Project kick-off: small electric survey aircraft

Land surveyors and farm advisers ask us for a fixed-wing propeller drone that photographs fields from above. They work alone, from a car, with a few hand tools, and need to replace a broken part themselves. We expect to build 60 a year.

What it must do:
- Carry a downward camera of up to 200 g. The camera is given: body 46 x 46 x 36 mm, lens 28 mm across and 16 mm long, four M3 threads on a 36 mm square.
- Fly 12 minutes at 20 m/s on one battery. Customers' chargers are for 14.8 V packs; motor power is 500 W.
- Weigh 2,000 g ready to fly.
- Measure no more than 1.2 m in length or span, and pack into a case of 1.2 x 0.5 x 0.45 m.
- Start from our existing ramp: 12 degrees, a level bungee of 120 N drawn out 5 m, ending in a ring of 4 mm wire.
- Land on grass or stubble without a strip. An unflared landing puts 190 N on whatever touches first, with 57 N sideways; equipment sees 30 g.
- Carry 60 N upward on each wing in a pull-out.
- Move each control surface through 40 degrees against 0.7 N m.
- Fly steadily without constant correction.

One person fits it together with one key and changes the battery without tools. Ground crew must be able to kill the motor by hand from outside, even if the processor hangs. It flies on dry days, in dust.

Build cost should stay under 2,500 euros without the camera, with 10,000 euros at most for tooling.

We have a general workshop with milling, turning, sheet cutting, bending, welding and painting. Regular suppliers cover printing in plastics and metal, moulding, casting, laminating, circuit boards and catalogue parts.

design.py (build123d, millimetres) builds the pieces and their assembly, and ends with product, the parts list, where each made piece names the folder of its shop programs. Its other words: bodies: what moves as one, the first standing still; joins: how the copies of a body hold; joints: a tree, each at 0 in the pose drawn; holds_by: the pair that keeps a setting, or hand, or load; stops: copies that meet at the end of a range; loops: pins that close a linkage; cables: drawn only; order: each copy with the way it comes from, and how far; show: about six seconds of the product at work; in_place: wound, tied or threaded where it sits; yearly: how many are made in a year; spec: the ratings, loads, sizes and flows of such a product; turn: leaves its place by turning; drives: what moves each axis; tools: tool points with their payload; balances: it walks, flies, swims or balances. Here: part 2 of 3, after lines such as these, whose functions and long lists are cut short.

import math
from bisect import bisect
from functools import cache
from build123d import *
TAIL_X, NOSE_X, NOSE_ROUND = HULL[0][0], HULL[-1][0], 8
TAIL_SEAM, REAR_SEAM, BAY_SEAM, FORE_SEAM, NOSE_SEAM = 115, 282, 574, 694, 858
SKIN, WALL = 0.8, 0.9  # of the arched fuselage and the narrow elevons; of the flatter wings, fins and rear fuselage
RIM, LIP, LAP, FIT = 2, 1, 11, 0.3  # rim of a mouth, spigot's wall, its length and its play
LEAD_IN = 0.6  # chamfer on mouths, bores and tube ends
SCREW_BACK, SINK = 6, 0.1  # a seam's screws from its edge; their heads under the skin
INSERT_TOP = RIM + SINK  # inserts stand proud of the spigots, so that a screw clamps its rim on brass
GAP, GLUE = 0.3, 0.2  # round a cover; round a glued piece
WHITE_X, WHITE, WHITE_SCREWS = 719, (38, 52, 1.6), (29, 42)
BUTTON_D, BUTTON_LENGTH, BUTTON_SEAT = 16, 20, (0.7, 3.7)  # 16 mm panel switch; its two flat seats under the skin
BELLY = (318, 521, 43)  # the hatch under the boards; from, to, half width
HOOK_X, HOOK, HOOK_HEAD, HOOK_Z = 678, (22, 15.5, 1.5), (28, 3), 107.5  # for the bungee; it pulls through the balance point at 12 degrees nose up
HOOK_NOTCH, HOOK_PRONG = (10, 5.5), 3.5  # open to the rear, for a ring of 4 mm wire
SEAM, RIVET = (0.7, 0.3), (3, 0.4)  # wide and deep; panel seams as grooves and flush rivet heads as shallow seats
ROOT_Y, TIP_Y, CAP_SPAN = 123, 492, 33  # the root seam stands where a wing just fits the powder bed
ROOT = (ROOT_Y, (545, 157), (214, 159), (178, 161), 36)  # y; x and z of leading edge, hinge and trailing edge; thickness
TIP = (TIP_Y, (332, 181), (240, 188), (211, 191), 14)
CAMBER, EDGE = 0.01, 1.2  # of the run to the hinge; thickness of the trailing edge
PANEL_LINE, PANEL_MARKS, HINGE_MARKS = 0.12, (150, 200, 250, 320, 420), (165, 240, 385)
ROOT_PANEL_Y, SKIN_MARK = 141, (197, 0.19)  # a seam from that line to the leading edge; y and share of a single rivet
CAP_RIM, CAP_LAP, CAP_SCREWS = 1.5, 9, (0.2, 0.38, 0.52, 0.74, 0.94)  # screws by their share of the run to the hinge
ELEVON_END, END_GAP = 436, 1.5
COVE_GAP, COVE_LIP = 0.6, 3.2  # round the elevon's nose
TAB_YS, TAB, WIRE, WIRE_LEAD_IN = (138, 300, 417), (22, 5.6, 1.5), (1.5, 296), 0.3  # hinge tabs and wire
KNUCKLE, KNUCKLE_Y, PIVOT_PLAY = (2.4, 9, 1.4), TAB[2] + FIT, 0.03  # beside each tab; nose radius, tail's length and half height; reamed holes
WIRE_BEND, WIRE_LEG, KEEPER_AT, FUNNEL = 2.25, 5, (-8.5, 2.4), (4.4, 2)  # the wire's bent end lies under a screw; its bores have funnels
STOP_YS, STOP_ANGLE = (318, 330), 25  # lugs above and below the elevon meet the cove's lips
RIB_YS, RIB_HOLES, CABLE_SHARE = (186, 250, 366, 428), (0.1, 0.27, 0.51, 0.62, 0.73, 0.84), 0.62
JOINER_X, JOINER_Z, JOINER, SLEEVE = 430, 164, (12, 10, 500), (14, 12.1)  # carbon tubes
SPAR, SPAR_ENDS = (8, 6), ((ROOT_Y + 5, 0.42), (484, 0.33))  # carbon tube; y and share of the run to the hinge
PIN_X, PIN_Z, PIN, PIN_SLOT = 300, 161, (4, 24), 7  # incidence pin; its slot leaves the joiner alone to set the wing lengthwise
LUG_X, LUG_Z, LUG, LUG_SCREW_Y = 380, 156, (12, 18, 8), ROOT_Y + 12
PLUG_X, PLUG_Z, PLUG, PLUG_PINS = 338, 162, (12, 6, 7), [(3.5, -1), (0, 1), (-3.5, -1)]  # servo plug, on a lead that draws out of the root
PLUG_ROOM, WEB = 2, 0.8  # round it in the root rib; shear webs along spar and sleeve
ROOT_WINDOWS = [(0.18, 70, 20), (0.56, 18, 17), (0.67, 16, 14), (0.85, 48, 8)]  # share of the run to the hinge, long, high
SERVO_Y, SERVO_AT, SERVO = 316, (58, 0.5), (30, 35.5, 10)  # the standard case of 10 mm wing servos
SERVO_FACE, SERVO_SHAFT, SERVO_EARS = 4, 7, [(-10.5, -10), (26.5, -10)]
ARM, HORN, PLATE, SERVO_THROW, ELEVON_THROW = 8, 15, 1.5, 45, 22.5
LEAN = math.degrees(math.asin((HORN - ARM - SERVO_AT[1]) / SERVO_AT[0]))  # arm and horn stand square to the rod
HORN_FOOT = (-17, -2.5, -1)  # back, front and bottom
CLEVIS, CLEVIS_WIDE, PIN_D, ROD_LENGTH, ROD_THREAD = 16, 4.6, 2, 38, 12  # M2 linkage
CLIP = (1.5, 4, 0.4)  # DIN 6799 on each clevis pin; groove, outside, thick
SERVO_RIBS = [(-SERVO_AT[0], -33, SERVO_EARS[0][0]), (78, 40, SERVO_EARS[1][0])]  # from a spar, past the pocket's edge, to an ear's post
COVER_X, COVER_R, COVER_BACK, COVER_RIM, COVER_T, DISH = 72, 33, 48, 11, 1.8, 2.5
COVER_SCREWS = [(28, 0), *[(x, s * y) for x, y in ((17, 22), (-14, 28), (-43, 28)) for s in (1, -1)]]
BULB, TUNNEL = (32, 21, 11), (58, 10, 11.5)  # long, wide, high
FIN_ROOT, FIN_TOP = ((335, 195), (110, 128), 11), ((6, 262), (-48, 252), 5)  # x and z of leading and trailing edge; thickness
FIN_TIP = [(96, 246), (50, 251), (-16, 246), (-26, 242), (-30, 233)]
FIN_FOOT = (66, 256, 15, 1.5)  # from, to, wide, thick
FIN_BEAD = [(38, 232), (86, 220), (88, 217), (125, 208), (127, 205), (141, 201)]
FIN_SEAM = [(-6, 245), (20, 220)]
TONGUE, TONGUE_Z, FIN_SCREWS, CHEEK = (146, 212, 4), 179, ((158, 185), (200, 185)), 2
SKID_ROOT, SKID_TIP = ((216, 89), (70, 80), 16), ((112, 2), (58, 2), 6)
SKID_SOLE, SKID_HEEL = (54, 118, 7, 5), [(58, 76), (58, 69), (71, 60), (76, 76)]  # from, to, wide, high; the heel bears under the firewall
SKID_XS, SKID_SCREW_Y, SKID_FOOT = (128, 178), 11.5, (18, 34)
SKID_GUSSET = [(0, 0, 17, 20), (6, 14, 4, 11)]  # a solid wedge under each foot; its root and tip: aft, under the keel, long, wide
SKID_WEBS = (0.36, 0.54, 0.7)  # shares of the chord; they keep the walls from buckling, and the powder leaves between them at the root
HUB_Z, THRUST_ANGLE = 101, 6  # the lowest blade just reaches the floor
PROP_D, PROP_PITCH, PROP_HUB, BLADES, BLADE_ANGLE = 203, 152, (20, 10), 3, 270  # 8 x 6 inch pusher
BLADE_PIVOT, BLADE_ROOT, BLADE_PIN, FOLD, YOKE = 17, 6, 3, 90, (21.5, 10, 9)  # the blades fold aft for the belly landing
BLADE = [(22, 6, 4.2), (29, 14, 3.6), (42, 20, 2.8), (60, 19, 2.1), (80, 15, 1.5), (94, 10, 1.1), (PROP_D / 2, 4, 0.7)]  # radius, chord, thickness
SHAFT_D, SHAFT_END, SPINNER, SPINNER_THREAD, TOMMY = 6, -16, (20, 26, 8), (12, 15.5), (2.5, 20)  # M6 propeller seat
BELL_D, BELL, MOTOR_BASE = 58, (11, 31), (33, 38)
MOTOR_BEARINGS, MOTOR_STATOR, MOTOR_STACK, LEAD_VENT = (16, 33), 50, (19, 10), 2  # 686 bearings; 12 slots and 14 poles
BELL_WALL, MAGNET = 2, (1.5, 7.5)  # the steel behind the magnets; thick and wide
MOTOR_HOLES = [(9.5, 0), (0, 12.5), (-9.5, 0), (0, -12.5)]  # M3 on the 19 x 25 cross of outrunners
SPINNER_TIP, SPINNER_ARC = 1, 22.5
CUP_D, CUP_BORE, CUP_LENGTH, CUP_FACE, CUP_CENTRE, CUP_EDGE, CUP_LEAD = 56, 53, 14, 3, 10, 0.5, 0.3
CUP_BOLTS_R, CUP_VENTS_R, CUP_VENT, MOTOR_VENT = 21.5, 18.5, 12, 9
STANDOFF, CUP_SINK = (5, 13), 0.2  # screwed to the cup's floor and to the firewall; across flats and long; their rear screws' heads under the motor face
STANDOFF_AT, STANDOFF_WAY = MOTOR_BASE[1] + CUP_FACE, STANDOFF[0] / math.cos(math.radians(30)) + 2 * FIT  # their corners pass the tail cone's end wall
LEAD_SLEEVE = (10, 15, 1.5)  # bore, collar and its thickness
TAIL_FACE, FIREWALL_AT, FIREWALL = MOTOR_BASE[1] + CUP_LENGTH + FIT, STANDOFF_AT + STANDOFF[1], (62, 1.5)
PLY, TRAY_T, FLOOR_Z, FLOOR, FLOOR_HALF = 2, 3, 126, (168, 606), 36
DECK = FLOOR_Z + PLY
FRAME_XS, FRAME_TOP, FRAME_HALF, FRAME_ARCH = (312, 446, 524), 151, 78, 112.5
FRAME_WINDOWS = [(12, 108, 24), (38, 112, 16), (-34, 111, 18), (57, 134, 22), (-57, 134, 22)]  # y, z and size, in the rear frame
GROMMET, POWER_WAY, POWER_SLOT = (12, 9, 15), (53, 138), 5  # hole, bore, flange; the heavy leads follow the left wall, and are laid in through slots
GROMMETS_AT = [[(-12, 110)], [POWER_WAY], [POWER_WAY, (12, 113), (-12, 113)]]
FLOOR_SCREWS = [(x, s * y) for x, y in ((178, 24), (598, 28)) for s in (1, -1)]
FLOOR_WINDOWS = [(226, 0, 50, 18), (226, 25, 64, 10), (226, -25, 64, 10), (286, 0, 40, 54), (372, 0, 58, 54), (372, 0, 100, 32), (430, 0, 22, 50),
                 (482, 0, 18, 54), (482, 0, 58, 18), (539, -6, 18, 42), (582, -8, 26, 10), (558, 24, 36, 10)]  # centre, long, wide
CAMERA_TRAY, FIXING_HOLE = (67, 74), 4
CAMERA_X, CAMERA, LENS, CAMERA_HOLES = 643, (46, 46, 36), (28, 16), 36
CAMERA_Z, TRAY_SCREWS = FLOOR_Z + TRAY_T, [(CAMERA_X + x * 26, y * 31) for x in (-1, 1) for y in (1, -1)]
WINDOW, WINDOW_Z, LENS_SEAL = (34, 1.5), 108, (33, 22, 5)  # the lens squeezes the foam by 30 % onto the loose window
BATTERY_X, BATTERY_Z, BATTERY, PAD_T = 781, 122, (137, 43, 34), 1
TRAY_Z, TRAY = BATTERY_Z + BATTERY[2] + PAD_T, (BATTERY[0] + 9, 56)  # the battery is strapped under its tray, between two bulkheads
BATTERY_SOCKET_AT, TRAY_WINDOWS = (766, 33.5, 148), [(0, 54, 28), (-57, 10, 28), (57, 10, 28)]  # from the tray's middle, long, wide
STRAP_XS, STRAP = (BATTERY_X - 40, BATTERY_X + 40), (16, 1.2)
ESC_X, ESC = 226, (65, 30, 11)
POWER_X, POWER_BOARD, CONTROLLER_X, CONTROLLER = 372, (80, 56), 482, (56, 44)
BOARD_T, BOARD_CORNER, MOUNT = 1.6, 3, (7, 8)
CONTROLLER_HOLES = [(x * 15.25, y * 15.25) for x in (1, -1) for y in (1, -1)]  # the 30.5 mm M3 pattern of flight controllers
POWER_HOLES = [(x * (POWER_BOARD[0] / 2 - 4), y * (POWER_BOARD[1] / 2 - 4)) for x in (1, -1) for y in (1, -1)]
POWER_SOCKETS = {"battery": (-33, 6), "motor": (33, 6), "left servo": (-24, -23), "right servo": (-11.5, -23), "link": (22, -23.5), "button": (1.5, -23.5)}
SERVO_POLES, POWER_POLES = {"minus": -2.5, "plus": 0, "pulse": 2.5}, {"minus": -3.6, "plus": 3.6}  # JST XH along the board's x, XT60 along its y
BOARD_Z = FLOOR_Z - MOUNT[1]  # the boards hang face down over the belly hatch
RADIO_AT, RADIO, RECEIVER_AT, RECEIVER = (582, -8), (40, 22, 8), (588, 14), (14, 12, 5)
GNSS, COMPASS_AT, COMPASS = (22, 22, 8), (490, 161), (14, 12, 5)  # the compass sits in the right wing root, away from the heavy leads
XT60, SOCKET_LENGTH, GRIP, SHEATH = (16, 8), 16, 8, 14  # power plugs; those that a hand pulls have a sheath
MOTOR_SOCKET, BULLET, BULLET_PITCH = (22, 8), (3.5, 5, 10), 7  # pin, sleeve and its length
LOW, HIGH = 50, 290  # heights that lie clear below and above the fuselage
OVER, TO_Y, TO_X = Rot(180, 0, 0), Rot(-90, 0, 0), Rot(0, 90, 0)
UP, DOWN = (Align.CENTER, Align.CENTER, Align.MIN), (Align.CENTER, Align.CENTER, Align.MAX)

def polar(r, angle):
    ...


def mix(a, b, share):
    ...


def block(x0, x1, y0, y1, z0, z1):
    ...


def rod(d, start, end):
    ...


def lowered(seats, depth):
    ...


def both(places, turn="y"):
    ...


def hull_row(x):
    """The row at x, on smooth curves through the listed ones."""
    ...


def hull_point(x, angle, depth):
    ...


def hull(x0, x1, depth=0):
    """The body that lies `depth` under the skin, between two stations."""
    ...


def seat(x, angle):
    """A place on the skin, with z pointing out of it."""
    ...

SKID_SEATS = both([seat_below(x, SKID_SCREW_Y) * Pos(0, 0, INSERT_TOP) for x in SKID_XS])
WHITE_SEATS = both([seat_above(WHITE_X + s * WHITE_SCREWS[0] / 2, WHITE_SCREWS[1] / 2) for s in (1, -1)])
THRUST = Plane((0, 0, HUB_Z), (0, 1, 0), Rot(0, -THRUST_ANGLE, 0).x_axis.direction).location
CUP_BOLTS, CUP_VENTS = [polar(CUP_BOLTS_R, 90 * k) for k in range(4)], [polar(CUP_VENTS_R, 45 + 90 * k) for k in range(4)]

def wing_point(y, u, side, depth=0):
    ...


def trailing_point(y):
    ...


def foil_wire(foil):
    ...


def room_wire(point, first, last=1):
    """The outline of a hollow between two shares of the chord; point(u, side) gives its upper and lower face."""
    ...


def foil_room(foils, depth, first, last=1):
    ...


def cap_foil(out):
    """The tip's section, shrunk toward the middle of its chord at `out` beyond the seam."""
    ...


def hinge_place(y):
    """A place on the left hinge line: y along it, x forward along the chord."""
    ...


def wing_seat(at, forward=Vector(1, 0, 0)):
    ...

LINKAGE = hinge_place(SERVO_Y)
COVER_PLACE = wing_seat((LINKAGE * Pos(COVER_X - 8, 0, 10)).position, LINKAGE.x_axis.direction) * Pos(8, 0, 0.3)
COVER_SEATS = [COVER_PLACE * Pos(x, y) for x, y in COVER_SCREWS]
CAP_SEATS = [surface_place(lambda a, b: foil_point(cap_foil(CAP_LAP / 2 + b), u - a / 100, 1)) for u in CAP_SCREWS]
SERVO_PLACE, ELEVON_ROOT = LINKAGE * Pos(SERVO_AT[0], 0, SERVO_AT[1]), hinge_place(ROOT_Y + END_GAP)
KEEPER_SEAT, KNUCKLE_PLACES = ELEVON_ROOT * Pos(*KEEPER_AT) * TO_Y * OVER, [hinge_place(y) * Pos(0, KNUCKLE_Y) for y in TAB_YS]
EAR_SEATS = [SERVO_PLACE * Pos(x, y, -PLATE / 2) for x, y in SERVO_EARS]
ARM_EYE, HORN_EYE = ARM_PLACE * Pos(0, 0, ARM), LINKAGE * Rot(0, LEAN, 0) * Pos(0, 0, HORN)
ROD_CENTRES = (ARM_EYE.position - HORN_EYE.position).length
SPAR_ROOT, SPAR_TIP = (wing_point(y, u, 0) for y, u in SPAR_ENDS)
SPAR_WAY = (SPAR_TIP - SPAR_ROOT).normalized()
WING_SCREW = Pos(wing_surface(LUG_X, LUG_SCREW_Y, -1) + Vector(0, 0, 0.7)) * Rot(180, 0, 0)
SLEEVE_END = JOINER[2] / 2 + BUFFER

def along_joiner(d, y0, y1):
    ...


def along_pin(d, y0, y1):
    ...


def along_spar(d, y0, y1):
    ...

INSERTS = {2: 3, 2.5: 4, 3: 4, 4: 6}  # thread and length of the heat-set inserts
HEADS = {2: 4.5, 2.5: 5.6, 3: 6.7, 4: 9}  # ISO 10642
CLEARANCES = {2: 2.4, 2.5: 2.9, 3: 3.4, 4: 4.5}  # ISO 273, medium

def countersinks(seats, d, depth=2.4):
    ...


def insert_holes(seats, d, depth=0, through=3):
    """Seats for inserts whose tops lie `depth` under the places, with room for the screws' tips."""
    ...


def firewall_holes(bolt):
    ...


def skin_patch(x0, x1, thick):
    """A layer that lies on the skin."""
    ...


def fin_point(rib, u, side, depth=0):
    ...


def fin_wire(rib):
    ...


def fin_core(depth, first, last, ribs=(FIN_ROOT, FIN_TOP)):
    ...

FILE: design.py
def make_tail_skid():
    x0, x1, wide, high = SKID_SOLE
    with BuildPart() as skid:
        add(Solid.make_loft([fin_wire(SKID_ROOT), fin_wire(SKID_TIP)], True))
        with BuildPart(mode=Mode.SUBTRACT):
            add(fin_core(WALL, 0.05, 0.84, (SKID_ROOT, SKID_TIP)) - block(0, 300, -10, 10, -1, high + 2))
            with BuildSketch(Plane.XZ):
                for u in SKID_WEBS:
                    root, tip = fin_point(SKID_ROOT, u, 0), fin_point(SKID_TIP, u, 0)
                    SlotCenterPoint((root.X, root.Z), (tip.X, tip.Z), WALL)
            extrude(amount=10, both=True, mode=Mode.SUBTRACT)
        with BuildSketch(Plane.XZ):
            with Locations(((x0 + x1) / 2, high / 2)):
                SlotOverall(x1 - x0, high)
        extrude(amount=wide / 2, both=True)
        with BuildSketch(Plane.XZ):
            Polygon(*SKID_HEEL, align=None)
        extrude(amount=2, both=True)
        for x in SKID_XS:  # the gussets tie both walls to the feet
            for aft, under, *size in SKID_GUSSET:
                with BuildSketch(Plane((x - aft, 0, hull_row(x)[2] - under))):
                    Rectangle(*size)
            loft()
        add(hull(TAIL_X, 230, -FIT), mode=Mode.SUBTRACT)
        with BuildPart():  # the feet
            with BuildSketch(Plane.XY.offset(LOW)):
                with Locations(*[(x, 0) for x in SKID_XS]):
                    RectangleRounded(*SKID_FOOT, 5)
            extrude(amount=HUB_Z - LOW)
            add(skin_patch(TAIL_SEAM, SKID_XS[1] + SKID_FOOT[0], INSERT_TOP), mode=Mode.INTERSECT)
        countersinks(SKID_SEATS, 2.5)
    return skid.part


def make_fin():
    x0, x1, wide, thick = FIN_FOOT
    with BuildPart() as fin:
        add(Solid.make_loft([fin_wire(FIN_ROOT), fin_wire(FIN_TOP)], True))
        with BuildSketch(Plane.XZ):
            with BuildLine():
                Spline(*FIN_TIP[:3])
                ThreePointArc(*FIN_TIP[2:])
                Polyline(FIN_TIP[-1], (-70, FIN_TIP[-1][1]), (-70, HIGH), (FIN_TIP[0][0], HIGH), FIN_TIP[0])
            make_face()
        extrude(amount=10, both=True, mode=Mode.SUBTRACT)
        with BuildPart():  # the bead along each side
            with BuildSketch(Plane.XZ):
                Polygon(*[(x, z - 0.9) for x, z in FIN_BEAD], *[(x, z + 0.9) for x, z in reversed(FIN_BEAD)], align=None)
            extrude(amount=10, both=True)
            add(fin_core(-0.7, 0.05, 0.95), mode=Mode.INTERSECT)
        with BuildPart():  # the seam across the tip, as a fine bead
            with BuildSketch(Plane.XZ):
                Polygon(*[(x - 0.6, z) for x, z in FIN_SEAM], *[(x + 0.6, z) for x, z in reversed(FIN_SEAM)], align=None)
            extrude(amount=10, both=True)
            add(fin_core(-SEAM[1], 0.05, 0.95), mode=Mode.INTERSECT)
        with BuildPart():  # the foot
            with BuildSketch(Plane.XY.offset(FLOOR_Z)):
                with Locations(((x0 + x1) / 2, 0)):
                    Ellipse((x1 - x0) / 2, wide / 2)
            extrude(amount=HIGH - FLOOR_Z)
            add(hull(TAIL_X, 350, -thick), mode=Mode.INTERSECT)
        with BuildPart(mode=Mode.SUBTRACT):
            add(fin_core(WALL, 0.05, 0.84))
            add([hull(TAIL_X, 350, -thick - 0.3), block(-80, 350, -10, 10, FIN_TIP[2][1] - 2, HIGH)], mode=Mode.SUBTRACT)
            add(block(-80, FIN_TIP[2][0], -10, 10, LOW, HIGH), mode=Mode.SUBTRACT)  # the rounded corner is solid
        add(hull(TAIL_X, 350, -FIT), mode=Mode.SUBTRACT)
        add(block(*TONGUE[:2], -TONGUE[2] / 2, TONGUE[2] / 2, TONGUE_Z, HIGH) & hull(TONGUE[0] - 5, TONGUE[1] + 5, -thick / 2))
        chamfer([e for e in fin.edges().filter_by(Axis.X) if abs(e.center().Z - TONGUE_Z) < 0.01], LEAD_IN)
        add([rod(CLEARANCES[3], (x, -6, z), (x, 6, z)) for x, z in FIN_SCREWS], mode=Mode.SUBTRACT)
        with Locations(seat(TONGUE[0] - 8, 90), seat(TONGUE[0] - 20, 90)):
            Hole(2.1, 3)  # the powder leaves here
    return fin.part


# ================================================================ wing pieces
def nose_radius(y):
    return wing_point(y, 1, 1).Z - wing_point(y, 1, 0).Z


def cove_wire(y):
    hinge, r = wing_point(y, 1, 0), nose_radius(y) + COVE_GAP
    lip = math.sqrt(r * r - COVE_LIP ** 2)
    at = lambda x, z: hinge + Vector(x, 0, z)
    back = Wire.make_polygon([at(COVE_LIP, -lip), at(COVE_LIP, -14), at(-45, -14), at(-45, 14), at(COVE_LIP, 14), at(COVE_LIP, lip)], close=False)
    return Wire([Edge.make_three_point_arc(at(COVE_LIP, lip), at(r, 0), at(COVE_LIP, -lip)), *back.edges()])


def elevon_wire(y, depth=0, ahead=None):
    """The elevon's section, or the hollow `depth` inside it; `ahead` gives it a square nose that long."""
    hinge, r = wing_point(y, 1, 0), nose_radius(y)
    share = (r - depth - EDGE / 2 + (0.2 if depth else 0)) / (r - EDGE / 2)
    end, half = mix(hinge, trailing_point(y), share), EDGE / 2 - (0.2 if depth else 0)
    top, bottom = hinge + Vector(0, 0, r - depth), hinge - Vector(0, 0, r - depth)
    tail = [bottom, end - Vector(0, 0, half), end + Vector(0, 0, half), top]
    if ahead:
        return Wire.make_polygon([*tail, top + Vector(ahead, 0, -0.4), bottom + Vector(ahead, 0, 0.2)])
    return Wire([Edge.make_three_point_arc(top, hinge + Vector(r - depth, 0, 0), bottom), *Wire.make_polygon(tail, close=False).edges()])


def panel_strip(wide, low, high):
    """A strip along the seam behind the leading edge, between two heights over the skin."""
    def wire(y):
        at = wing_point(y, PANEL_LINE, 1)
        along = (wing_point(y, PANEL_LINE - 0.01, 1) - at).normalized() * (wide / 2)
        return Wire.make_polygon([at + along * s + Vector(0, 0, h) for s, h in ((1, low), (1, high), (-1, high), (-1, low))])
    return Solid.make_loft([wire(ROOT_Y + PLY + 1), wire(TIP_Y - 1)], True)


def root_strip(wide, low, high):
    """The same across the wing, from that seam toward the leading edge."""
    line = [wing_point(ROOT_PANEL_Y, mix(0.03, PANEL_LINE, k / 4), 1) - Vector(0, wide / 2, 0) for k in range(5)]
    top, bottom = ([p + Vector(0, 0, h) for p in line] for h in (high, low))
    return Solid.extrude(Face(Wire([Edge.make_spline(top), Edge.make_line(top[-1], bottom[-1]), Edge.make_spline(bottom), Edge.make_line(bottom[0], top[0])])), Vector(0, wide, 0))


def shear_webs():
    """From each skin to the spar and to the joiner's sleeve, which are glued to them, and the doubled rib that joins the two at the sleeve's end."""
    root, rib, end = ROOT_Y + PLY, RIB_YS[1], RIB_YS[2] + WALL / 2
    spar_x = lambda y: SPAR_ROOT.X + SPAR_WAY.X / SPAR_WAY.Y * (y - SPAR_ROOT.Y)
    plan = Wire.make_polygon([(spar_x(y) + s * WEB / 2, y, LOW) for y, s in ((root + 0.5, 1), (end, 1), (end, -1), (root + 0.5, -1))])
    spar_web = Solid.extrude(Face(plan), Vector(0, 0, HIGH - LOW)) - along_spar(SPAR[0] + 2 * FIT, ROOT_Y, TIP_Y)
    sleeve_web = block(JOINER_X - WEB / 2, JOINER_X + WEB / 2, root + 0.5, rib + WALL, LOW, HIGH) - along_joiner(SLEEVE[0] + 2 * FIT, ROOT_Y, TIP_Y)
    return [*spar_web.solids(), *sleeve_web.solids(), block(spar_x(rib) - 6, JOINER_X + 9, rib - WALL, rib + WALL, LOW, HIGH)]


def horseshoe(r, back, corner=2):
    with BuildSketch() as outline:
        Circle(r)
        Rectangle(back, 2 * r, align=(Align.MAX, Align.CENTER))
        fillet(outline.vertices().group_by(Axis.X)[0], corner)
    return outline.sketch


def wing_rib(y):
    with BuildPart() as rib:
        add(block(150, 600, y, y + WALL, LOW, HIGH))
        for u in RIB_HOLES:
            at = wing_point(y, u, 0)
            d = min(2 * (wing_point(y, u, 1).Z - at.Z) - 7, 0.09 * (wing_point(y, 0, 0).X - wing_point(y, 1, 0).X))
            if d > 4 and (y > SLEEVE_END or not RIB_HOLES[0] < u < SPAR_ENDS[0][1]):  # whole between sleeve and spar
                add(rod(d, at - Vector(0, 1, 0), at + Vector(0, 2, 0)), mode=Mode.SUBTRACT)
    return rib.part


@cache
def make_left_wing():
    inner = COVER_R - COVER_RIM + WALL + GAP
    marks = [wing_seat(wing_point(y, PANEL_LINE, 1)) for y in PANEL_MARKS] + [wing_seat(wing_point(y, 1, 1) + Vector(9, 0, 0)) for y in HINGE_MARKS]
    marks.append(wing_seat(wing_point(*SKIN_MARK, 1)))
    with BuildPart() as wing:
        add(Solid.make_loft([foil_wire(ROOT), foil_wire(TIP)], True))
        add(foil_room([cap_foil(out) for out in (0, CAP_LAP / 2, CAP_LAP)], CAP_RIM + FIT, 0.1))  # spigot for the tip cap
        add(Solid.make_loft([cove_wire(ROOT_Y - 1), cove_wire(ELEVON_END)], True), mode=Mode.SUBTRACT)
        with BuildPart(mode=Mode.SUBTRACT):
            add(Solid.make_loft([room_wire(lambda u, side: wing_point(y, u, side, WALL), 0.016) for y in (ROOT_Y - 1, TIP_Y - 1.5)], True))
            split(bisect_by=Plane(LINKAGE * Pos(6.5, 0, 0) * Rot(0, 90, 0)))  # leaves the rear spar
            add(Solid.make_loft([elevon_wire(y, 1.1, 9) for y in (ELEVON_END + 2, TIP_Y - 3)], True))
            add([wing_rib(y) for y in RIB_YS], mode=Mode.SUBTRACT)
            add(shear_webs(), mode=Mode.SUBTRACT)
            add([panel_strip(3, -1.5, 0), root_strip(2, -1.6, -0.3)], mode=Mode.SUBTRACT)
            root = ROOT_Y + PLY
            add([block(SPAR_ROOT.X - 8, JOINER_X + 11, root, root + 1.2, LOW, HIGH), block(PIN_X - 0.6, PIN_X + 0.6, root, root + 11, LOW, HIGH)], mode=Mode.SUBTRACT)
            add([along_spar(SPAR[0] + 2.6, y - 2, y + 4) for y in RIB_YS] + [along_spar(SPAR[0] + 2.6, root + 2, root + 10), along_spar(SPAR[0] + 2.6, SPAR_TIP.Y - 5, TIP_Y)], mode=Mode.SUBTRACT)
            add([along_joiner(SLEEVE[0] + 2.6, y, y + 7) for y in (root, RIB_YS[0] - 3, SLEEVE_END - 5.5)] + [along_pin(PIN[0] + 4, root, root + 11)], mode=Mode.SUBTRACT)
            add(rod(11, (LUG_X, LUG_SCREW_Y, LOW), (LUG_X, LUG_SCREW_Y, LUG_Z - FIT)), mode=Mode.SUBTRACT)
            with Locations(*[hinge_place(y) * Pos(TAB[0] / 2, 0) for y in TAB_YS]):
                Box(TAB[0] - 2, TAB[2] + 2.6, 30, mode=Mode.SUBTRACT)
            with Locations(*EAR_SEATS):
                Cylinder(3, 14, align=DOWN, mode=Mode.SUBTRACT)
            y = SERVO_EARS[0][1]
            add([SERVO_PLACE * block(*sorted((spar, x)), y - 0.8, y + 0.8, -20, top) for spar, edge, ear in SERVO_RIBS for x, top in ((edge, 20), (ear, -PLATE))], mode=Mode.SUBTRACT)
            with Locations(*marks):
                Cylinder(2.6, 3.4, mode=Mode.SUBTRACT)
        add([panel_strip(SEAM[0], -0.35, 1), root_strip(SEAM[0], -SEAM[1], 0.8)], mode=Mode.SUBTRACT)
        with Locations(*marks):
            Hole(1.5, 0.55)  # flush rivet heads as shallow seats
        extrude(horseshoe(COVER_R, COVER_BACK).moved(COVER_PLACE), amount=-2.6)
        with Locations(*[s * Pos(0, 0, -1) for s in COVER_SEATS]):
            Cylinder(3, 3.2, align=DOWN)
        extrude(horseshoe(inner, COVER_BACK - 4 + WALL + GAP).moved(COVER_PLACE * Pos(0, 0, 1)), amount=-4, mode=Mode.SUBTRACT)
        with Locations(COVER_PLACE * Pos(-COVER_BACK, 0, -1)):
            Box(8, 7, 5, mode=Mode.SUBTRACT)  # the pushrod's way out
        insert_holes(COVER_SEATS, 2)
        insert_holes(EAR_SEATS, 2, through=1)
        insert_holes(CAP_SEATS, 2, CAP_RIM + SINK, through=1)
        with Locations(*[hinge_place(y) * Pos(TAB[0] / 2 - TAB[1] / 2 + GLUE, 0) for y in TAB_YS]):
            Box(TAB[0], TAB[2] + 2 * GLUE, TAB[1] + GLUE, mode=Mode.SUBTRACT)
        add([along_spar(SPAR[0] + 2 * GLUE, ROOT_Y, SPAR_TIP.Y), along_joiner(SLEEVE[0] + 2 * GLUE, ROOT_Y, SLEEVE_END),
             along_pin(PIN[0] + 2 * GLUE, ROOT_Y, ROOT_Y + PIN[1] / 2)], mode=Mode.SUBTRACT)
        countersinks([WING_SCREW * Pos(0, 0, SINK)], 4, 11)
    return wing.part


def make_right_wing():
    with BuildPart() as wing:
        mirror(make_left_wing(), Plane.XZ)
    return wing.part


def stop_wire(y, side):
    """A lug whose face lies on the cove's lip when the elevon has turned by STOP_ANGLE toward it."""
    r, (c, s) = nose_radius(y), polar(1, STOP_ANGLE)
    face = [(COVE_LIP * c - z * s, COVE_LIP * s + z * c) for z in (1, r + 0.8)]
    return Wire.make_polygon([wing_point(y, 1, 0) + Vector(x, 0, side * z) for x, z in (*face, (-6, face[0][1]))])


def knuckle_outline(gap=0):
    r, tail, half = (size + gap for size in KNUCKLE)
    with BuildSketch() as outline:
        Circle(r)
        Polygon((0, r), (-tail, half), (-tail, -half), (0, -r), align=None)
        if gap:
            Rectangle(10, 2 * r, align=(Align.MIN, Align.CENTER))
    return outline.sketch

@cache
def make_left_elevon():
    y0, y1 = ROOT_Y + END_GAP, ELEVON_END - END_GAP
    (back, front, low), bore, (keeper, deep) = HORN_FOOT, WIRE[0] + 2 * GLUE, KEEPER_AT
    with BuildPart() as elevon:
        add(Solid.make_loft([elevon_wire(y0), elevon_wire(y1)], True))
        with BuildPart(mode=Mode.SUBTRACT):
            add(Solid.make_loft([elevon_wire(y0 + 1.5, SKIN), elevon_wire(y1 - 1, SKIN)], True))
            add([hinge_place(y) * block(-KNUCKLE[1] - 1.5, 6, -4.5, 4.5, -7, 7) for y in TAB_YS], mode=Mode.SUBTRACT)
            add([ELEVON_ROOT * block(keeper - 3.5, 6, -2, 10, -7, 7), LINKAGE * block(-4, 6, 0, STOP_YS[1] - SERVO_Y, -7, 7)], mode=Mode.SUBTRACT)
            with Locations(LINKAGE):
                Box(2 * (1.5 - back), 5, 14, mode=Mode.SUBTRACT)
        add([Solid.make_loft([stop_wire(y, side) for y in STOP_YS], True) for side in (1, -1)])
        with Locations(*[hinge_place(y) * Pos(3, 0) for y in TAB_YS]):
            Box(13.4, TAB[2] + 1, 14, mode=Mode.SUBTRACT)
        for place in KNUCKLE_PLACES:
            extrude(knuckle_outline(GLUE).moved(place * TO_Y), amount=PLATE / 2 + GLUE, both=True, mode=Mode.SUBTRACT)
        add(LINKAGE * block(back - GLUE, front + GLUE, -PLATE / 2 - GLUE, PLATE / 2 + GLUE, low, 9), mode=Mode.SUBTRACT)
        add(rod(bore, wing_point(ROOT_Y, 1, 0), wing_point(TAB_YS[-1] + 6, 1, 0)), mode=Mode.SUBTRACT)
        with Locations(*[hinge_place(y) * Pos(0, -4.6) * TO_Y for y in TAB_YS[1:]], LINKAGE * Pos(0, -2.6) * TO_Y):
            Cone(FUNNEL[0] / 2, WIRE[0] / 2, FUNNEL[1], align=UP, mode=Mode.SUBTRACT)
        add([ELEVON_ROOT * block(x, 0, -2, deep + WIRE[0] + more, -bore / 2 - 0.05, bore / 2 + 0.05) for x, more in ((keeper, 0), (-WIRE_BEND - 0.5, WIRE_BEND))], mode=Mode.SUBTRACT)
        with Locations(KEEPER_SEAT):
            Cylinder(2.4, 5, align=UP, mode=Mode.SUBTRACT)
            Cylinder(0.85, 8, align=DOWN, mode=Mode.SUBTRACT)
        with Locations(*[hinge_place(y) * Pos(4, 0) * Rot(0, 90, 0) for y in (150, 205, 260, 309, 370, 428)]):
            Hole(2.05, 2)  # the powder leaves here
    return elevon.part


def make_right_elevon():
    with BuildPart() as elevon:
        mirror(make_left_elevon(), Plane.XZ)
    return elevon.part


@cache
def make_left_tip_cap():
    outs = [CAP_SPAN * math.sin(math.radians(a)) for a in (0, 12, 24, 36, 48, 60, 71, 80, 86)]
    with BuildPart() as cap:
        add(Solid.make_loft([foil_wire(cap_foil(out)) for out in outs]))
        add(foil_room([cap_foil(out) for out in (-1, 6, 13, 20, 27)], CAP_RIM, 0.085, 1.03), mode=Mode.SUBTRACT)
        countersinks(CAP_SEATS, 2, 1.9)
    return cap.part


def make_right_tip_cap():
    with BuildPart() as cap:
        mirror(make_left_tip_cap(), Plane.XZ)
    return cap.part


def fairing(inset):
    """The bulb over the servo's arm and the tunnel over the rod, standing on the sunk floor."""
    with BuildPart() as shape:
        with Locations((-2, 0, -DISH)):
            Box(BULB[0] - 2 * inset, BULB[1] - 2 * inset, 2 * (BULB[2] - inset))
        fillet(shape.edges(), 8 - inset)
        with BuildSketch(Plane.YZ.offset(5 - inset)):
            with Locations((0, -DISH)):
                SlotOverall(2 * (TUNNEL[2] - inset), TUNNEL[1] - 2 * inset, rotation=90)
        extrude(amount=-TUNNEL[0])
        if inset:
            extrude(shape.faces().sort_by(Axis.X)[0], amount=1)
    return shape.part


def make_servo_cover():
    inner, back = COVER_R - COVER_RIM, COVER_BACK - 4
    with BuildPart() as cover:
        extrude(horseshoe(COVER_R, COVER_BACK), amount=COVER_T)
        chamfer(cover.faces().sort_by(Axis.Z)[-1].edges(), 0.6)
        extrude(horseshoe(inner + WALL, back + WALL), amount=-DISH - WALL)
        extrude(horseshoe(inner, back).moved(Pos(0, 0, -DISH)), amount=10, mode=Mode.SUBTRACT)
        add(block(-COVER_BACK - 1, -back + 3, -inner, inner, WALL, 5), mode=Mode.SUBTRACT)  # the rim is open to the rear
        add(fairing(0) - block(-80, 40, -20, 20, -30, -DISH) - block(-80, -back, -20, 20, -30, 0))
        add(fairing(WALL), mode=Mode.SUBTRACT)
        countersinks([Pos(x, y, COVER_T) for x, y in COVER_SCREWS], 2)
    return cover.part


# ================================================================ flat pieces; each lies in its own x and y
def arcs_through(points):
    for k in range(0, len(points) - 2, 2):
        ThreePointArc(*points[k:k + 3])


def frame(n):
    """A cradle that is glued into the belly and carries the floor."""
    left = [hull_point(FRAME_XS[n] + PLY / 2, -90 + 7.5 * k, SKIN + FIT) for k in range(13)]
    rim = [(-p.Y, p.Z) for p in reversed(left[1:])] + [(p.Y, p.Z) for p in left]
    with BuildPart() as plate:
        with BuildSketch():
            with BuildLine():
                arcs_through(rim)
                Line(rim[-1], rim[0])
            make_face()
            Rectangle(2 * FRAME_HALF, FRAME_TOP, align=(Align.CENTER, Align.MIN), mode=Mode.INTERSECT)
            with Locations((0, FLOOR_Z)):
                Rectangle(2 * FLOOR_HALF + 1, 50, align=(Align.CENTER, Align.MIN), mode=Mode.SUBTRACT)
            with Locations(*GROMMETS_AT[n]):
                Circle(GROMMET[0] / 2, mode=Mode.SUBTRACT)
            if POWER_WAY in GROMMETS_AT[n]:
                with Locations(POWER_WAY):
                    Rectangle(POWER_SLOT, 30, align=(Align.CENTER, Align.MIN), mode=Mode.SUBTRACT)
            if BELLY[0] < FRAME_XS[n] < BELLY[1]:  # it bridges the belly hatch
                Rectangle(2 * BELLY[2] + 8, FRAME_ARCH, align=(Align.CENTER, Align.MIN), mode=Mode.SUBTRACT)
            if n == 0:
                for y, z, d in FRAME_WINDOWS:
                    with Locations((y, z)):
                        Circle(d / 2, mode=Mode.SUBTRACT)
        extrude(amount=PLY)
    return plate.part


def make_rear_frame():
    return frame(0)


def make_middle_frame():
    return frame(1)


def make_front_frame():
    return frame(2)


def make_firewall():
    with BuildPart() as plate:
        with BuildSketch():
            Circle(FIREWALL[0] / 2)
            add(firewall_holes(CLEARANCES[3] - 0.2), mode=Mode.SUBTRACT)
        extrude(amount=FIREWALL[1])
    return plate.part


BOARD_SCREWS = [(POWER_X + x, y) for x, y in POWER_HOLES] + [(CONTROLLER_X + x, y) for x, y in CONTROLLER_HOLES]
CAMERA_SCREWS = [(CAMERA_X + x * CAMERA_HOLES / 2, y * CAMERA_HOLES / 2) for x in (1, -1) for y in (1, -1)]


def make_floor():
    with BuildPart() as plate:
        with BuildSketch():
            with Locations((sum(FLOOR) / 2, 0)):
                RectangleRounded(FLOOR[1] - FLOOR[0], 2 * FLOOR_HALF, 5)
            for x, y, long, wide in FLOOR_WINDOWS:
                with Locations((x, y)):
                    RectangleRounded(long, wide, 4, mode=Mode.SUBTRACT)
            with Locations(*FLOOR_SCREWS):
                Circle(FIXING_HOLE / 2, mode=Mode.SUBTRACT)
            with Locations(*BOARD_SCREWS):
                Circle(CLEARANCES[3] / 2, mode=Mode.SUBTRACT)
        extrude(amount=PLY)
    return plate.part


def make_camera_tray():
    with BuildPart() as plate:
        with BuildSketch():
            with Locations((CAMERA_X, 0)):
                RectangleRounded(*CAMERA_TRAY, 6)
                Circle(LENS[0] / 2 + 1, mode=Mode.SUBTRACT)
                with GridLocations(0, CAMERA[1] + 10, 1, 2):
                    SlotOverall(30, 10, mode=Mode.SUBTRACT)
                with GridLocations(CAMERA[0] + 4, 0, 2, 1):
                    SlotOverall(26, 8, rotation=90, mode=Mode.SUBTRACT)
            with Locations(*TRAY_SCREWS):
                Circle(FIXING_HOLE / 2, mode=Mode.SUBTRACT)
            with Locations(*CAMERA_SCREWS):
                Circle(CLEARANCES[3] / 2, mode=Mode.SUBTRACT)
        extrude(amount=TRAY_T)
    return plate.part


def make_battery_tray():
    with BuildPart() as plate:
        with BuildSketch():
            with Locations((BATTERY_X, 0)):
                RectangleRounded(*TRAY, 1.5)
            for x, long, wide in TRAY_WINDOWS:
                with Locations((BATTERY_X + x, 0)):
                    RectangleRounded(long, wide, 4, mode=Mode.SUBTRACT)
            with Locations(*[(x, s * (BATTERY[1] + TRAY_T) / 2) for x in STRAP_XS for s in (1, -1)]):
                SlotOverall(STRAP[0] + 4, TRAY_T, mode=Mode.SUBTRACT)
        extrude(amount=TRAY_T)
    return plate.part


def make_launch_hook():
    """Its head rests on the keel; y = 0 is the head's underside."""
    (long, deep, thick), (head, high), (reach, mouth_high) = HOOK, HOOK_HEAD, HOOK_NOTCH
    with BuildPart() as hook:
        with BuildSketch():
            Polygon((-long / 2, 0), (-long / 2, -deep), (long / 2 - 9, -deep), (long / 2, 9 - deep), (long / 2, 0), align=None)
            Rectangle(head, high, align=(Align.CENTER, Align.MIN))
            with Locations((-long / 2, HOOK_PRONG + mouth_high / 2 - deep)):
                SlotOverall(2 * reach, mouth_high, mode=Mode.SUBTRACT)
        extrude(amount=thick)
    return hook.part


def make_root_rib():
    y = ROOT_Y + PLY / 2
    shares = [mix(0.18, 0.988, k / 12) ** 2 for k in range(13)]
    top, bottom = ([(p.X, p.Z) for u in shares for p in [wing_point(y, u, side, WALL + 0.3)]] for side in (1, -1))
    with BuildPart() as plate:
        with BuildSketch():
            with BuildLine():
                arcs_through(top)
                arcs_through(bottom)
                Line(top[0], bottom[0])
                Line(top[-1], bottom[-1])
            make_face()
            for x, z, d in ((JOINER_X, JOINER_Z, SLEEVE[0]), (PIN_X, PIN_Z, PIN[0])):
                with Locations((x, z)):
                    Circle(d / 2 + GLUE, mode=Mode.SUBTRACT)
            with Locations((LUG_X, LUG_Z + LUG[2] / 2)):
                Rectangle(LUG[0] + 1.2, LUG[2] + 1.2, mode=Mode.SUBTRACT)
            with Locations((PLUG_X, PLUG_Z)):
                RectangleRounded(PLUG[0] + 2 * PLUG_ROOM, PLUG[1] + 2 * PLUG_ROOM, 1.5, mode=Mode.SUBTRACT)
            for u, long, high in ROOT_WINDOWS:
                at = wing_point(y, u, 0)
                with Locations((at.X, at.Z)):
                    SlotOverall(long, high, mode=Mode.SUBTRACT)
        extrude(amount=PLY)
    return plate.part


def make_hinge_tab():
    with BuildPart() as tab:
        with BuildSketch():
            Circle(TAB[1] / 2)
            Rectangle(TAB[0] - TAB[1] / 2, TAB[1], align=(Align.MIN, Align.CENTER))
        extrude(amount=TAB[2])
        Hole((WIRE[0] + PIVOT_PLAY) / 2)
    return tab.part


def make_hinge_knuckle():
    with BuildPart() as knuckle:
        extrude(knuckle_outline(), amount=PLATE)
        Hole((WIRE[0] + PIVOT_PLAY) / 2)
    return knuckle.part


HORN_HOLE = polar(HORN, 90 - LEAN)


def make_horn():
    back, front, low = HORN_FOOT
    nose, crown, nape = [(HORN_HOLE[0] + x, HORN_HOLE[1] + y) for a in (-35, 50, 130) for x, y in [polar(2.8, a)]]
    with BuildPart() as horn:
        with BuildSketch():
            with BuildLine():
                Polyline(nape, (back, 2.5), (back, low), (front, low), (front, 5), nose)
                ThreePointArc(nose, crown, nape)
            make_face()
        extrude(amount=PLATE)
        with Locations(HORN_HOLE):
            Hole((PIN_D + PIVOT_PLAY) / 2)
    return horn.part


def make_camera_window():
    with BuildPart() as window:
        Cylinder(WINDOW[0] / 2, WINDOW[1], align=UP)
    return window.part


def make_lens_seal():
    return tube(*LENS_SEAL)


def make_battery_pad():
    with BuildPart() as pad:
        with BuildSketch():
            RectangleRounded(STRAP_XS[1] - STRAP_XS[0] + STRAP[0] + 6, BATTERY[1] - 3, 4)
            RectangleRounded(*TRAY_WINDOWS[0][1:], 4, mode=Mode.SUBTRACT)
        extrude(amount=PAD_T)
    return pad.part


def bare_board(size, holes, pin_holes=()):
    with BuildPart() as board:
        with BuildSketch():
            RectangleRounded(*size, BOARD_CORNER)
            with Locations(*holes):
                Circle(1.6, mode=Mode.SUBTRACT)
            for place in pin_holes:
                with Locations(place):
                    Circle(2.25, mode=Mode.SUBTRACT)
        extrude(amount=BOARD_T)
    return board.part


def make_flight_controller():
    return bare_board(CONTROLLER, CONTROLLER_HOLES)


def make_power_board():
    return bare_board(POWER_BOARD, POWER_HOLES, [(x, y + pole) for x, y in (POWER_SOCKETS["battery"], POWER_SOCKETS["motor"]) for pole in POWER_POLES.values()])


# ================================================================ turned and cut metal pieces
def make_motor_cup():
    with BuildPart() as cup:
        Cylinder(CUP_D / 2, CUP_LENGTH, align=UP)
        chamfer(cup.edges().filter_by(GeomType.CIRCLE).sort_by(Axis.Z)[0], CUP_EDGE)
        with Locations((0, 0, CUP_FACE)):
            Cylinder(CUP_BORE / 2, CUP_LENGTH, align=UP, mode=Mode.SUBTRACT)
        chamfer(cup.edges().filter_by(GeomType.CIRCLE).group_by(Axis.Z)[-1].sort_by(SortBy.RADIUS)[0], CUP_LEAD)
        Hole(CUP_CENTRE / 2)
        for places, d in ((MOTOR_HOLES, 3.4), (CUP_VENTS, CUP_VENT)):
            with Locations(*places):
                Hole(d / 2)
        with Locations(*[Pos(x, y) * OVER for x, y in CUP_BOLTS]):  # for ISO 10642 M3
            CounterSinkHole(CLEARANCES[3] / 2, HEADS[3] / 2 + CUP_SINK, CUP_FACE, 90)
    return cup.part


def make_spinner():
    d, length, collar = SPINNER
    with BuildPart() as spinner:
        with BuildSketch(Plane.XZ):
            with BuildLine():
                Polyline((0, length), (0, 0), (d / 2, 0), (d / 2, collar))
                RadiusArc((d / 2, collar), (SPINNER_TIP, length), -SPINNER_ARC)
                Line((SPINNER_TIP, length), (0, length))
            make_face()
        revolve(axis=Axis.Z)
        Cylinder(SHAFT_D / 2, SPINNER_THREAD[0], align=UP, mode=Mode.SUBTRACT)
        Cylinder((SHAFT_D - 1) / 2, SPINNER_THREAD[1], align=UP, mode=Mode.SUBTRACT)
        with Locations((0, 0, SPINNER_THREAD[1])):
            Cone((SHAFT_D - 1) / 2, 0, 1.5, align=UP, mode=Mode.SUBTRACT)
        with Locations(Pos(0, 0, TOMMY[1]) * Rot(90, 0, 0)):
            Hole(TOMMY[0] / 2)  # for the bar that tightens it
    return spinner.part


def tube(outer, inner, length, lead_in=0):
    with BuildPart() as piece:
        Cylinder(outer / 2, length, align=UP)
        if lead_in:
            chamfer(piece.edges().filter_by(GeomType.CIRCLE), lead_in)
        if inner:
            Hole(inner / 2)
    return piece.part


def make_hinge_wire():
    d, length = WIRE
    with BuildPart() as wire:
        with BuildLine() as path:
            FilletPolyline((-WIRE_BEND - WIRE_LEG, 0, 0), (0, 0, 0), (0, 0, length), radius=WIRE_BEND)
        with BuildSketch(Plane.XY.offset(length)):
            Circle(d / 2)
        sweep(path=path.line)
        chamfer([wire.edges().sort_by(Axis.Z)[-1], wire.edges().sort_by(Axis.X)[0]], WIRE_LEAD_IN)
    return wire.part


def make_pushrod():
    return tube(PIN_D, 0, ROD_LENGTH)


# ================================================================ bought units
def make_motor_stator():
    low, high = MOTOR_BASE
    with BuildPart() as stator:
        add([rod(BELL_D - 3, (0, 0, low), (0, 0, high)), rod(17, (0, 0, MOTOR_BEARINGS[0]), (0, 0, low))])
        with BuildSketch(Plane.XY.offset(MOTOR_STACK[0])):  # twelve teeth with their shoes
            Circle(MOTOR_STATOR / 2)
            Circle(MOTOR_STATOR / 2 - 1.5, mode=Mode.SUBTRACT)
            with PolarLocations(MOTOR_STATOR / 2, 12, 15):
                Rectangle(5, 2, mode=Mode.SUBTRACT)
            Circle(13)
            with PolarLocations(18, 12):
                Rectangle(12, 3)
        extrude(amount=MOTOR_STACK[1])
        Hole(5)
        add([rod(13, (0, 0, z), (0, 0, z + 5)) for z in MOTOR_BEARINGS], mode=Mode.SUBTRACT)
        with Locations(*[(x, y, high) for x, y in MOTOR_HOLES]):
            Cylinder(1.5, high - low, align=DOWN, mode=Mode.SUBTRACT)
        with Locations(*[(x, y, high) for k, (x, y) in enumerate(CUP_VENTS) if k != LEAD_VENT]):
            Cylinder(MOTOR_VENT / 2, high - low, align=DOWN, mode=Mode.SUBTRACT)
    return stator.part


def make_motor_winding():
    z, stack = MOTOR_STACK
    with BuildPart() as winding:
        with Locations((0, 0, z + stack / 2)):
            with PolarLocations(18.5, 12):
                Box(8.6, 6.6, stack + 4)
                Box(10, 3.05, stack + 0.05, mode=Mode.SUBTRACT)
        with Locations((0, 0, z + stack + 1)):  # the leads from coil to coil
            add(tube(32, 29, 1.6))
    return winding.part


def make_motor_rotor():
    low, high = BELL
    with BuildPart() as rotor:
        add(rod(BELL_D, (0, 0, low), (0, 0, high)))
        chamfer(rotor.edges().filter_by(GeomType.CIRCLE).sort_by(Axis.Z)[0], 1.5)
        add(rod(BELL_D - 2 * BELL_WALL, (0, 0, low + 2.5), (0, 0, high)), mode=Mode.SUBTRACT)
        with PolarLocations(18.5, 6):
            Hole(5.5)
        with Locations((0, 0, MOTOR_STACK[0])):
            with PolarLocations(BELL_D / 2 - BELL_WALL, 14):  # magnets
                Box(2 * MAGNET[0], MAGNET[1], MOTOR_STACK[1], align=UP)
        add([rod(18, (0, 0, PROP_HUB[1] / 2), (0, 0, low)), rod(8, (0, 0, low), (0, 0, MOTOR_BEARINGS[0]))])
        add([rod(SHAFT_D, (0, 0, SHAFT_END), (0, 0, MOTOR_BASE[1])), rod(8, (0, 0, MOTOR_BASE[1]), (0, 0, MOTOR_BASE[1] + 2))])
    return rotor.part


def make_motor_bearing_race():
    return tube(13, 8.3, 5)


def make_motor_bearing_ring():
    return tube(8.2, SHAFT_D, 5)


def make_propeller():
    """The yoke with its pins: a bridge stops each blade when it is spread, and the slot's floor when it is folded."""
    (reach, wide, high), half = YOKE, BLADE_ROOT / 2
    with BuildPart() as arm:
        Box(reach, wide, high, align=(Align.MIN, Align.CENTER, Align.CENTER))
        add([block(BLADE_PIVOT - half, reach + 1, -half - 0.05, half + 0.05, -high, half), along_y(BLADE_ROOT + 0.4, -half - 0.05, half + 0.05, BLADE_PIVOT)], mode=Mode.SUBTRACT)
        add(along_y(BLADE_PIN, -wide / 2 - 1, wide / 2 + 1, BLADE_PIVOT))
    with BuildPart() as yoke:
        Cylinder(PROP_HUB[0] / 2, PROP_HUB[1])
        with PolarLocations(0, BLADES, 180 - BLADE_ANGLE):
            add(arm.part)
        Hole(SHAFT_D / 2 + 0.025)
    return yoke.part


def make_propeller_blade():
    """Seen from behind it turns anticlockwise, which tightens the spinner, and pushes along its z."""
    half = BLADE_ROOT / 2
    with BuildPart() as blade:
        for r, chord, thick in BLADE:
            with BuildSketch(Plane.YZ.offset(r)):
                Ellipse(chord / 2, thick / 2, rotation=-min(math.degrees(math.atan(PROP_PITCH / (2 * math.pi * r))), 42))
        loft()
        add([block(BLADE_PIVOT, BLADE[0][0] + 1.5, -half, half, -half, half), along_y(BLADE_ROOT, -half, half, BLADE_PIVOT)])
        add(along_y(BLADE_PIN + 0.06, -half - 1, half + 1, BLADE_PIVOT), mode=Mode.SUBTRACT)
    return blade.part


def along_y(d, y0, y1, x=0, z=0):
    return rod(d, (x, y0, z), (x, y1, z))


def spline(y0, y1):
    """The 25 teeth of a 5 mm servo output."""
    with BuildPart() as teeth:
        with BuildSketch(Plane.XZ.offset(-y1)):
            Polygon(*[polar(2.5 - 0.25 * (k % 2), 90 + 7.2 * k) for k in range(50)], align=None)
        extrude(amount=y1 - y0)
    return teeth.part


def make_servo_case():
    long, high, thick = SERVO
    with BuildPart() as case:
        add(block(-SERVO_SHAFT, long - SERVO_SHAFT, -SERVO_FACE - high, -SERVO_FACE, -thick / 2, thick / 2))
        fillet(case.edges().filter_by(Axis.Y), 1.2)
        with Locations(*SERVO_EARS):
            Box(7.2, 8, PLATE)
            Hole(1.1)
        add(along_y(4.06, -SERVO_FACE - 8, -SERVO_FACE), mode=Mode.SUBTRACT)
    return case.part


def make_servo_output():
    with BuildPart() as output:
        add([spline(-SERVO_FACE + 0.05, -0.5), along_y(4, -SERVO_FACE - 7.95, -SERVO_FACE + 0.05)])
        add(along_y(2.5, -7, 0), mode=Mode.SUBTRACT)
    return output.part


def make_servo_arm():
    with BuildPart() as arm:
        with BuildSketch(Plane.XZ):
            with Locations((0, ARM / 2)):
                SlotCenterToCenter(ARM, 4.4, rotation=90)
        extrude(amount=PLATE / 2, both=True)
        add(along_y(7, -SERVO_FACE + 0.4, PLATE / 2))
        add([spline(-SERVO_FACE, -0.5), along_y(2.7, -1, 1), along_y(PIN_D + PIVOT_PLAY, -1, 1, z=ARM)], mode=Mode.SUBTRACT)
    return arm.part


def make_clevis():
    with BuildPart() as clevis:
        add([along_y(3.6, -CLEVIS_WIDE / 2, CLEVIS_WIDE / 2), block(-9.5, 0, -CLEVIS_WIDE / 2, CLEVIS_WIDE / 2, -1.8, 1.8), rod(3.5, (-9.5, 0, 0), (-CLEVIS, 0, 0))])
        add([block(-8, 3, -PLATE / 2 - 0.15, PLATE / 2 + 0.15, -3, 3), along_y(PIN_D + PIVOT_PLAY, -3, 3), rod(PIN_D, (-8, 0, 0), (-CLEVIS, 0, 0))], mode=Mode.SUBTRACT)
    return clevis.part


def make_clevis_pin():
    with BuildPart() as pin:
        with Locations((0, 0, CLEVIS_WIDE / 2)):
            Cylinder(1.6, 0.6, align=UP)
            Cylinder(PIN_D / 2, 6, align=DOWN)
        add(Pos(0, 0, -CLEVIS_WIDE / 2 - CLIP[2] - 0.08) * tube(PIN_D + 1, CLIP[0], CLIP[2] + 0.04), mode=Mode.SUBTRACT)
    return pin.part


def make_clevis_clip():
    with BuildPart() as clip:
        add(tube(CLIP[1], CLIP[0], CLIP[2]))
        Box(CLIP[1], 0.85 * CLIP[0], 2, align=(Align.MIN, Align.CENTER, Align.CENTER), mode=Mode.SUBTRACT)
    return clip.part


def make_board_mount():
    with BuildPart() as mount:
        Cylinder(MOUNT[0] / 2, MOUNT[1], align=DOWN)
        Cylinder(1.5, 6, align=UP)
        add(rod(3, (0, 0, -MOUNT[1]), (0, 0, 4 - MOUNT[1])), mode=Mode.SUBTRACT)
    return mount.part


def case(size, corner):
    with BuildPart() as unit:
        Box(*size, align=UP)
        fillet(unit.edges().filter_by(Axis.X), corner)
    return unit.part


def make_battery():
    return case(BATTERY, 3)


def make_battery_strap():
    wide, high = BATTERY[1], BATTERY[2] + PAD_T + TRAY_T
    with BuildPart() as strap:
        with BuildSketch(Plane.YZ):
            with Locations((0, high / 2)):
                RectangleRounded(wide + 2 * STRAP[1], high + 2 * STRAP[1], 1.5)
                Rectangle(wide, high, mode=Mode.SUBTRACT)
        extrude(amount=STRAP[0] / 2, both=True)
    return strap.part


def make_speed_controller():
    with BuildPart() as unit:
        add(case(ESC, 2))
        with Locations((0, 0, ESC[2])):
            with GridLocations(0, 3.4, 1, 7):  # fins of its heat sink
                Box(ESC[0] - 24, 1.6, 3, align=DOWN, mode=Mode.SUBTRACT)
    return unit.part


def make_camera():
    with BuildPart() as camera:
        Box(*CAMERA, align=UP)
        fillet(camera.edges().filter_by(Axis.Z), 3)
        Cylinder(LENS[0] / 2, LENS[1], align=DOWN)
        with Locations((0, 0, -LENS[1])):
            Hole(LENS[0] / 2 - 3, 1.5)
        with GridLocations(CAMERA_HOLES, CAMERA_HOLES, 2, 2):
            Hole(1.5, 7)
    return camera.part


def radio(size, aerial):
    with BuildPart() as unit:
        add(case(size, 1))
        with Locations((size[0] / 2 - 4, 0, size[2])):
            Cylinder(aerial[0] / 2, aerial[1], align=UP)
    return unit.part


def make_telemetry_radio():
    return radio(RADIO, (5, 45))


def make_receiver():
    return radio(RECEIVER, (3, 9))


def make_positioning_unit():
    with BuildPart() as unit:
        Box(*GNSS[:2], GNSS[2] / 2, align=UP)
        Box(GNSS[0] - 4, GNSS[1] - 4, GNSS[2], align=UP)
    return unit.part


def make_compass():
    return case(COMPASS, 1)


def make_safety_button():
    with BuildPart() as button:
        Cylinder(BUTTON_D / 2 + 1, 1.6, align=UP)
        chamfer(button.edges().sort_by(Axis.Z)[-1], 0.6)
        Cylinder(BUTTON_D / 2 - 2, 2, align=UP)
        Cylinder(BUTTON_D / 2, 12, align=DOWN)
        Cylinder(BUTTON_D / 2 - 2, BUTTON_LENGTH, align=DOWN)
    return button.part


def make_button_nut():
    return make_nut(BUTTON_D, 19, 2.5)


def keyed_nose(size, play):
    x, y = size[0] / 2 - 1 + play, size[1] / 2 - 1 + play
    Polygon((x, -y), (x, y), (2 - x, y), (-x, y - 2), (-x, 2 - y), (2 - x, -y), align=None)


def make_power_socket(size=XT60):
    """Its mouth is at z = 0."""
    with BuildPart() as socket:
        Box(*size, SOCKET_LENGTH, align=DOWN)
        with BuildSketch():
            keyed_nose(size, 0)
        extrude(amount=-8, mode=Mode.SUBTRACT)
    return socket.part


def make_power_plug(grip, size=XT60):
    with BuildPart() as plug:
        Box(*size, grip, align=UP)
        chamfer(plug.faces().sort_by(Axis.Z)[-1].edges(), 1)
        with BuildSketch():
            keyed_nose(size, 0.015)
        extrude(amount=-7.5)
    return plug.part


def make_motor_socket():
    with BuildPart() as socket:
        Box(*MOTOR_SOCKET, SOCKET_LENGTH, align=DOWN)
        with GridLocations(BULLET_PITCH, 0, 3, 1):
            CounterSinkHole(BULLET[0] / 2, BULLET[0] / 2 + 0.4, 8, 90)
    return socket.part


def make_motor_plug():
    pin, sleeve, length = BULLET
    with BuildPart() as plug:
        Cylinder(pin / 2 + 0.015, 7.5, align=DOWN)
        chamfer(plug.edges().sort_by(Axis.Z)[0], LEAD_IN)
        Cylinder(sleeve / 2, length, align=UP)
    return plug.part


def make_lead_sleeve():
    bore, collar, thick = LEAD_SLEEVE
    with BuildPart() as sleeve:
        Cylinder(CUP_VENT / 2, CUP_FACE + STANDOFF[1] + FIREWALL[1] - 0.2, align=DOWN)
        Cylinder(collar / 2, thick, align=UP)
        Hole(bore / 2)
    return sleeve.part


def make_signal_socket(size, pins):
    with BuildPart() as socket:
        Box(*size, align=DOWN)
        with Locations(*pins):
            CounterSinkHole(0.75, 1.15, 5.5, 90)
    return socket.part


def make_signal_plug(size, pins):
    with BuildPart() as plug:
        Box(*size, align=UP)
        with Locations(*pins):
            Cylinder(0.765, 5, align=DOWN)
        chamfer(plug.edges().group_by(Axis.Z)[0], 0.3)
    return plug.part


def make_grommet():
    hole, bore, flange = GROMMET
    with BuildPart() as grommet:
        Cylinder(hole / 2, PLY)
        with Locations((0, 0, PLY / 2 + 0.6), (0, 0, -PLY / 2 - 0.6)):
            Cylinder(flange / 2, 1.2)
        Hole(bore / 2)
    return grommet.part


# ================================================================ standard parts
def make_screw(kind, d, length):
    with BuildPart() as screw:
        Cylinder(d / 2, length, align=DOWN)
        top = 0
        if kind == "countersunk":
            Cone(d / 2, HEADS[d] / 2, (HEADS[d] - d) / 2, align=DOWN)
        else:
            across, top = {"button": {2.5: (4.7, 1.4), 3: (5.7, 1.65)}, "cap": {2: (3.8, 2), 3: (5.5, 3)}, "pan": {2.2: (4.2, 1.83)}}[kind][d]
            Cylinder(across / 2, top, align=UP)
            fillet(screw.edges().sort_by(Axis.Z)[-1], top * {"button": 0.8, "cap": 0.1, "pan": 0.4}[kind])
        with BuildSketch(Plane.XY.offset(top)):
            RegularPolygon(0.32 * d, 6, major_radius=False)
        extrude(amount=-0.35 * d, mode=Mode.SUBTRACT)
    return screw.part


def make_insert(d):
    with BuildPart() as insert:
        Cylinder((d + 1) / 2, INSERTS[d], align=DOWN)
        Hole(d / 2)
    return insert.part


def make_nut(d, flats, high, collar=0):
    with BuildPart() as nut:
        with BuildSketch():
            RegularPolygon(flats / 2, 6, major_radius=False)
        extrude(amount=high)
        if collar:
            Cylinder(flats / 2 - 0.15, high + collar, align=UP)
        Hole(d / 2)
    return nut.part


def make_cup_standoff():
    return make_nut(3, *STANDOFF)


# ================================================================ places of the copies
def on_thrust_line(along, places=((0, 0),)):
    return [THRUST * Pos(x, y, along) for x, y in places]


UPRIGHT = Rot(90, 0, 0) * Pos(0, 0, -PLATE / 2)  # a flat piece stood in the plane of x and z
POST_SEATS = [Pos(x, y, FLOOR_Z) for x, y in FLOOR_SCREWS + TRAY_SCREWS]
CLEVIS_PLACES = [ARM_EYE, HORN_EYE * Rot(0, 0, 180)]
ROD_PLACE = HORN_EYE * Pos((ROD_CENTRES - ROD_LENGTH) / 2, 0, 0) * TO_X
WIRE_PLACE = ELEVON_ROOT * Pos(0, KEEPER_AT[1] + WIRE[0] / 2) * TO_Y
SPAR_PLACE = Plane(SPAR_ROOT, z_dir=SPAR_WAY).location
SPAR_LENGTH = round((SPAR_TIP - SPAR_ROOT).length - 0.5)
ROOT_PLUG = Pos(PLUG_X, ROOT_Y, PLUG_Z) * TO_Y
BOARD_PLUGS = [Pos(POWER_X - x, y, BOARD_Z + high) * Rot(0, 0, 90) * turn  # the battery's lead ends in a plug and the motor's in a socket, so they can't be swapped
               for (x, y), high, turn in ((POWER_SOCKETS["battery"], SOCKET_LENGTH, Location()), (POWER_SOCKETS["motor"], GRIP, OVER))]
BLADE_PLACES = [THRUST * Rot(0, 0, 180 - BLADE_ANGLE + 360 * k / BLADES) for k in range(BLADES)]
STANDOFF_PLACES = [p * Rot(0, 0, 90 * (k + 1)) for k, p in enumerate(on_thrust_line(STANDOFF_AT, CUP_BOLTS))]  # a flat faces each motor screw, for the driver
MOTOR_PLUG = Pos(FLOOR[0], 0, DECK + MOTOR_SOCKET[1] / 2) * TO_X * Rot(180, 0, 90)
POWER_PLACE, CONTROLLER_PLACE = Pos(POWER_X, 0, BOARD_Z) * Rot(0, 180, 0), Pos(CONTROLLER_X, 0, BOARD_Z) * OVER
GROMMET_PLACES = [Pos(x + PLY / 2, *at) * TO_X for x, places in zip(FRAME_XS, GROMMETS_AT) for at in places]
PIN_PLACES = both([ARM_EYE * TO_Y, HORN_EYE * TO_Y])
CLIP_PLACES = both([eye * TO_Y * Pos(0, 0, -CLEVIS_WIDE / 2 - CLIP[2] - 0.06) * Rot(0, 0, 90) for eye in (ARM_EYE, HORN_EYE)])
POST_TOPS = [Pos(x, y, DECK) for x, y in FLOOR_SCREWS] + [Pos(x, y, CAMERA_Z) for x, y in TRAY_SCREWS]
WASHER_T = 0.5

SMALL_INSERTS = lowered(WHITE_SEATS, SINK) + both(COVER_SEATS + EAR_SEATS + lowered(CAP_SEATS, CAP_RIM + SINK))
SMALL_SCREWS = lowered(WHITE_SEATS, SINK - WHITE[2]) + both(lowered(CAP_SEATS, SINK))
NUT_SIDE = TONGUE[2] / 2 + GLUE + CHEEK

if __name__ == "__main__":
    hull_screw, small_screw, cover_screw = make_screw("countersunk", 2.5, 6), make_screw("countersunk", 2, 5), make_screw("countersunk", 2, 5)
    wing_screw, floor_screw, board_screw = make_screw("countersunk", 4, 16), make_screw("button", 3, 8), make_screw("button", 3, 5)
    motor_screw, cup_screw, fin_screw = make_screw("cap", 3, 8), make_screw("cap", 3, 8), make_screw("button", 3, 14)
    servo_screw, arm_screw, keeper_screw = make_screw("cap", 2, 5), make_screw("button", 2.5, 6), make_screw("pan", 2.2, 6.5)
    standoff_screw = make_screw("countersunk", 3, 8)
    blade, knuckle, standoff, power_plug, motor_plug = make_propeller_blade(), make_hinge_knuckle(), make_cup_standoff(), make_power_plug(GRIP), make_motor_plug()
    hull_insert, small_insert, post_insert, lug_insert = make_insert(2.5), make_insert(2), make_insert(3), make_insert(4)
    lock_nut, rod_nut, washer = make_nut(3, 5.5, 2.4, 1.6), make_nut(2, 4, 1.6), tube(7, 3.2, WASHER_T)
    servo_cover, root_rib, hinge_tab, horn, hinge_wire, pushrod = make_servo_cover(), make_root_rib(), make_hinge_tab(), make_horn(), make_hinge_wire(), make_pushrod()
    servo_case, servo_output, servo_arm, clevis = make_servo_case(), make_servo_output(), make_servo_arm(), make_clevis()
    spar, wing_sleeve, incidence_pin, clevis_pin = tube(*SPAR, SPAR_LENGTH, LEAD_IN), tube(*SLEEVE, SLEEVE_END - ROOT_Y), tube(PIN[0], 0, PIN[1], LEAD_IN), make_clevis_pin()
    bearing_race, bearing_ring, board_mount = make_motor_bearing_race(), make_motor_bearing_ring(), make_board_mount()
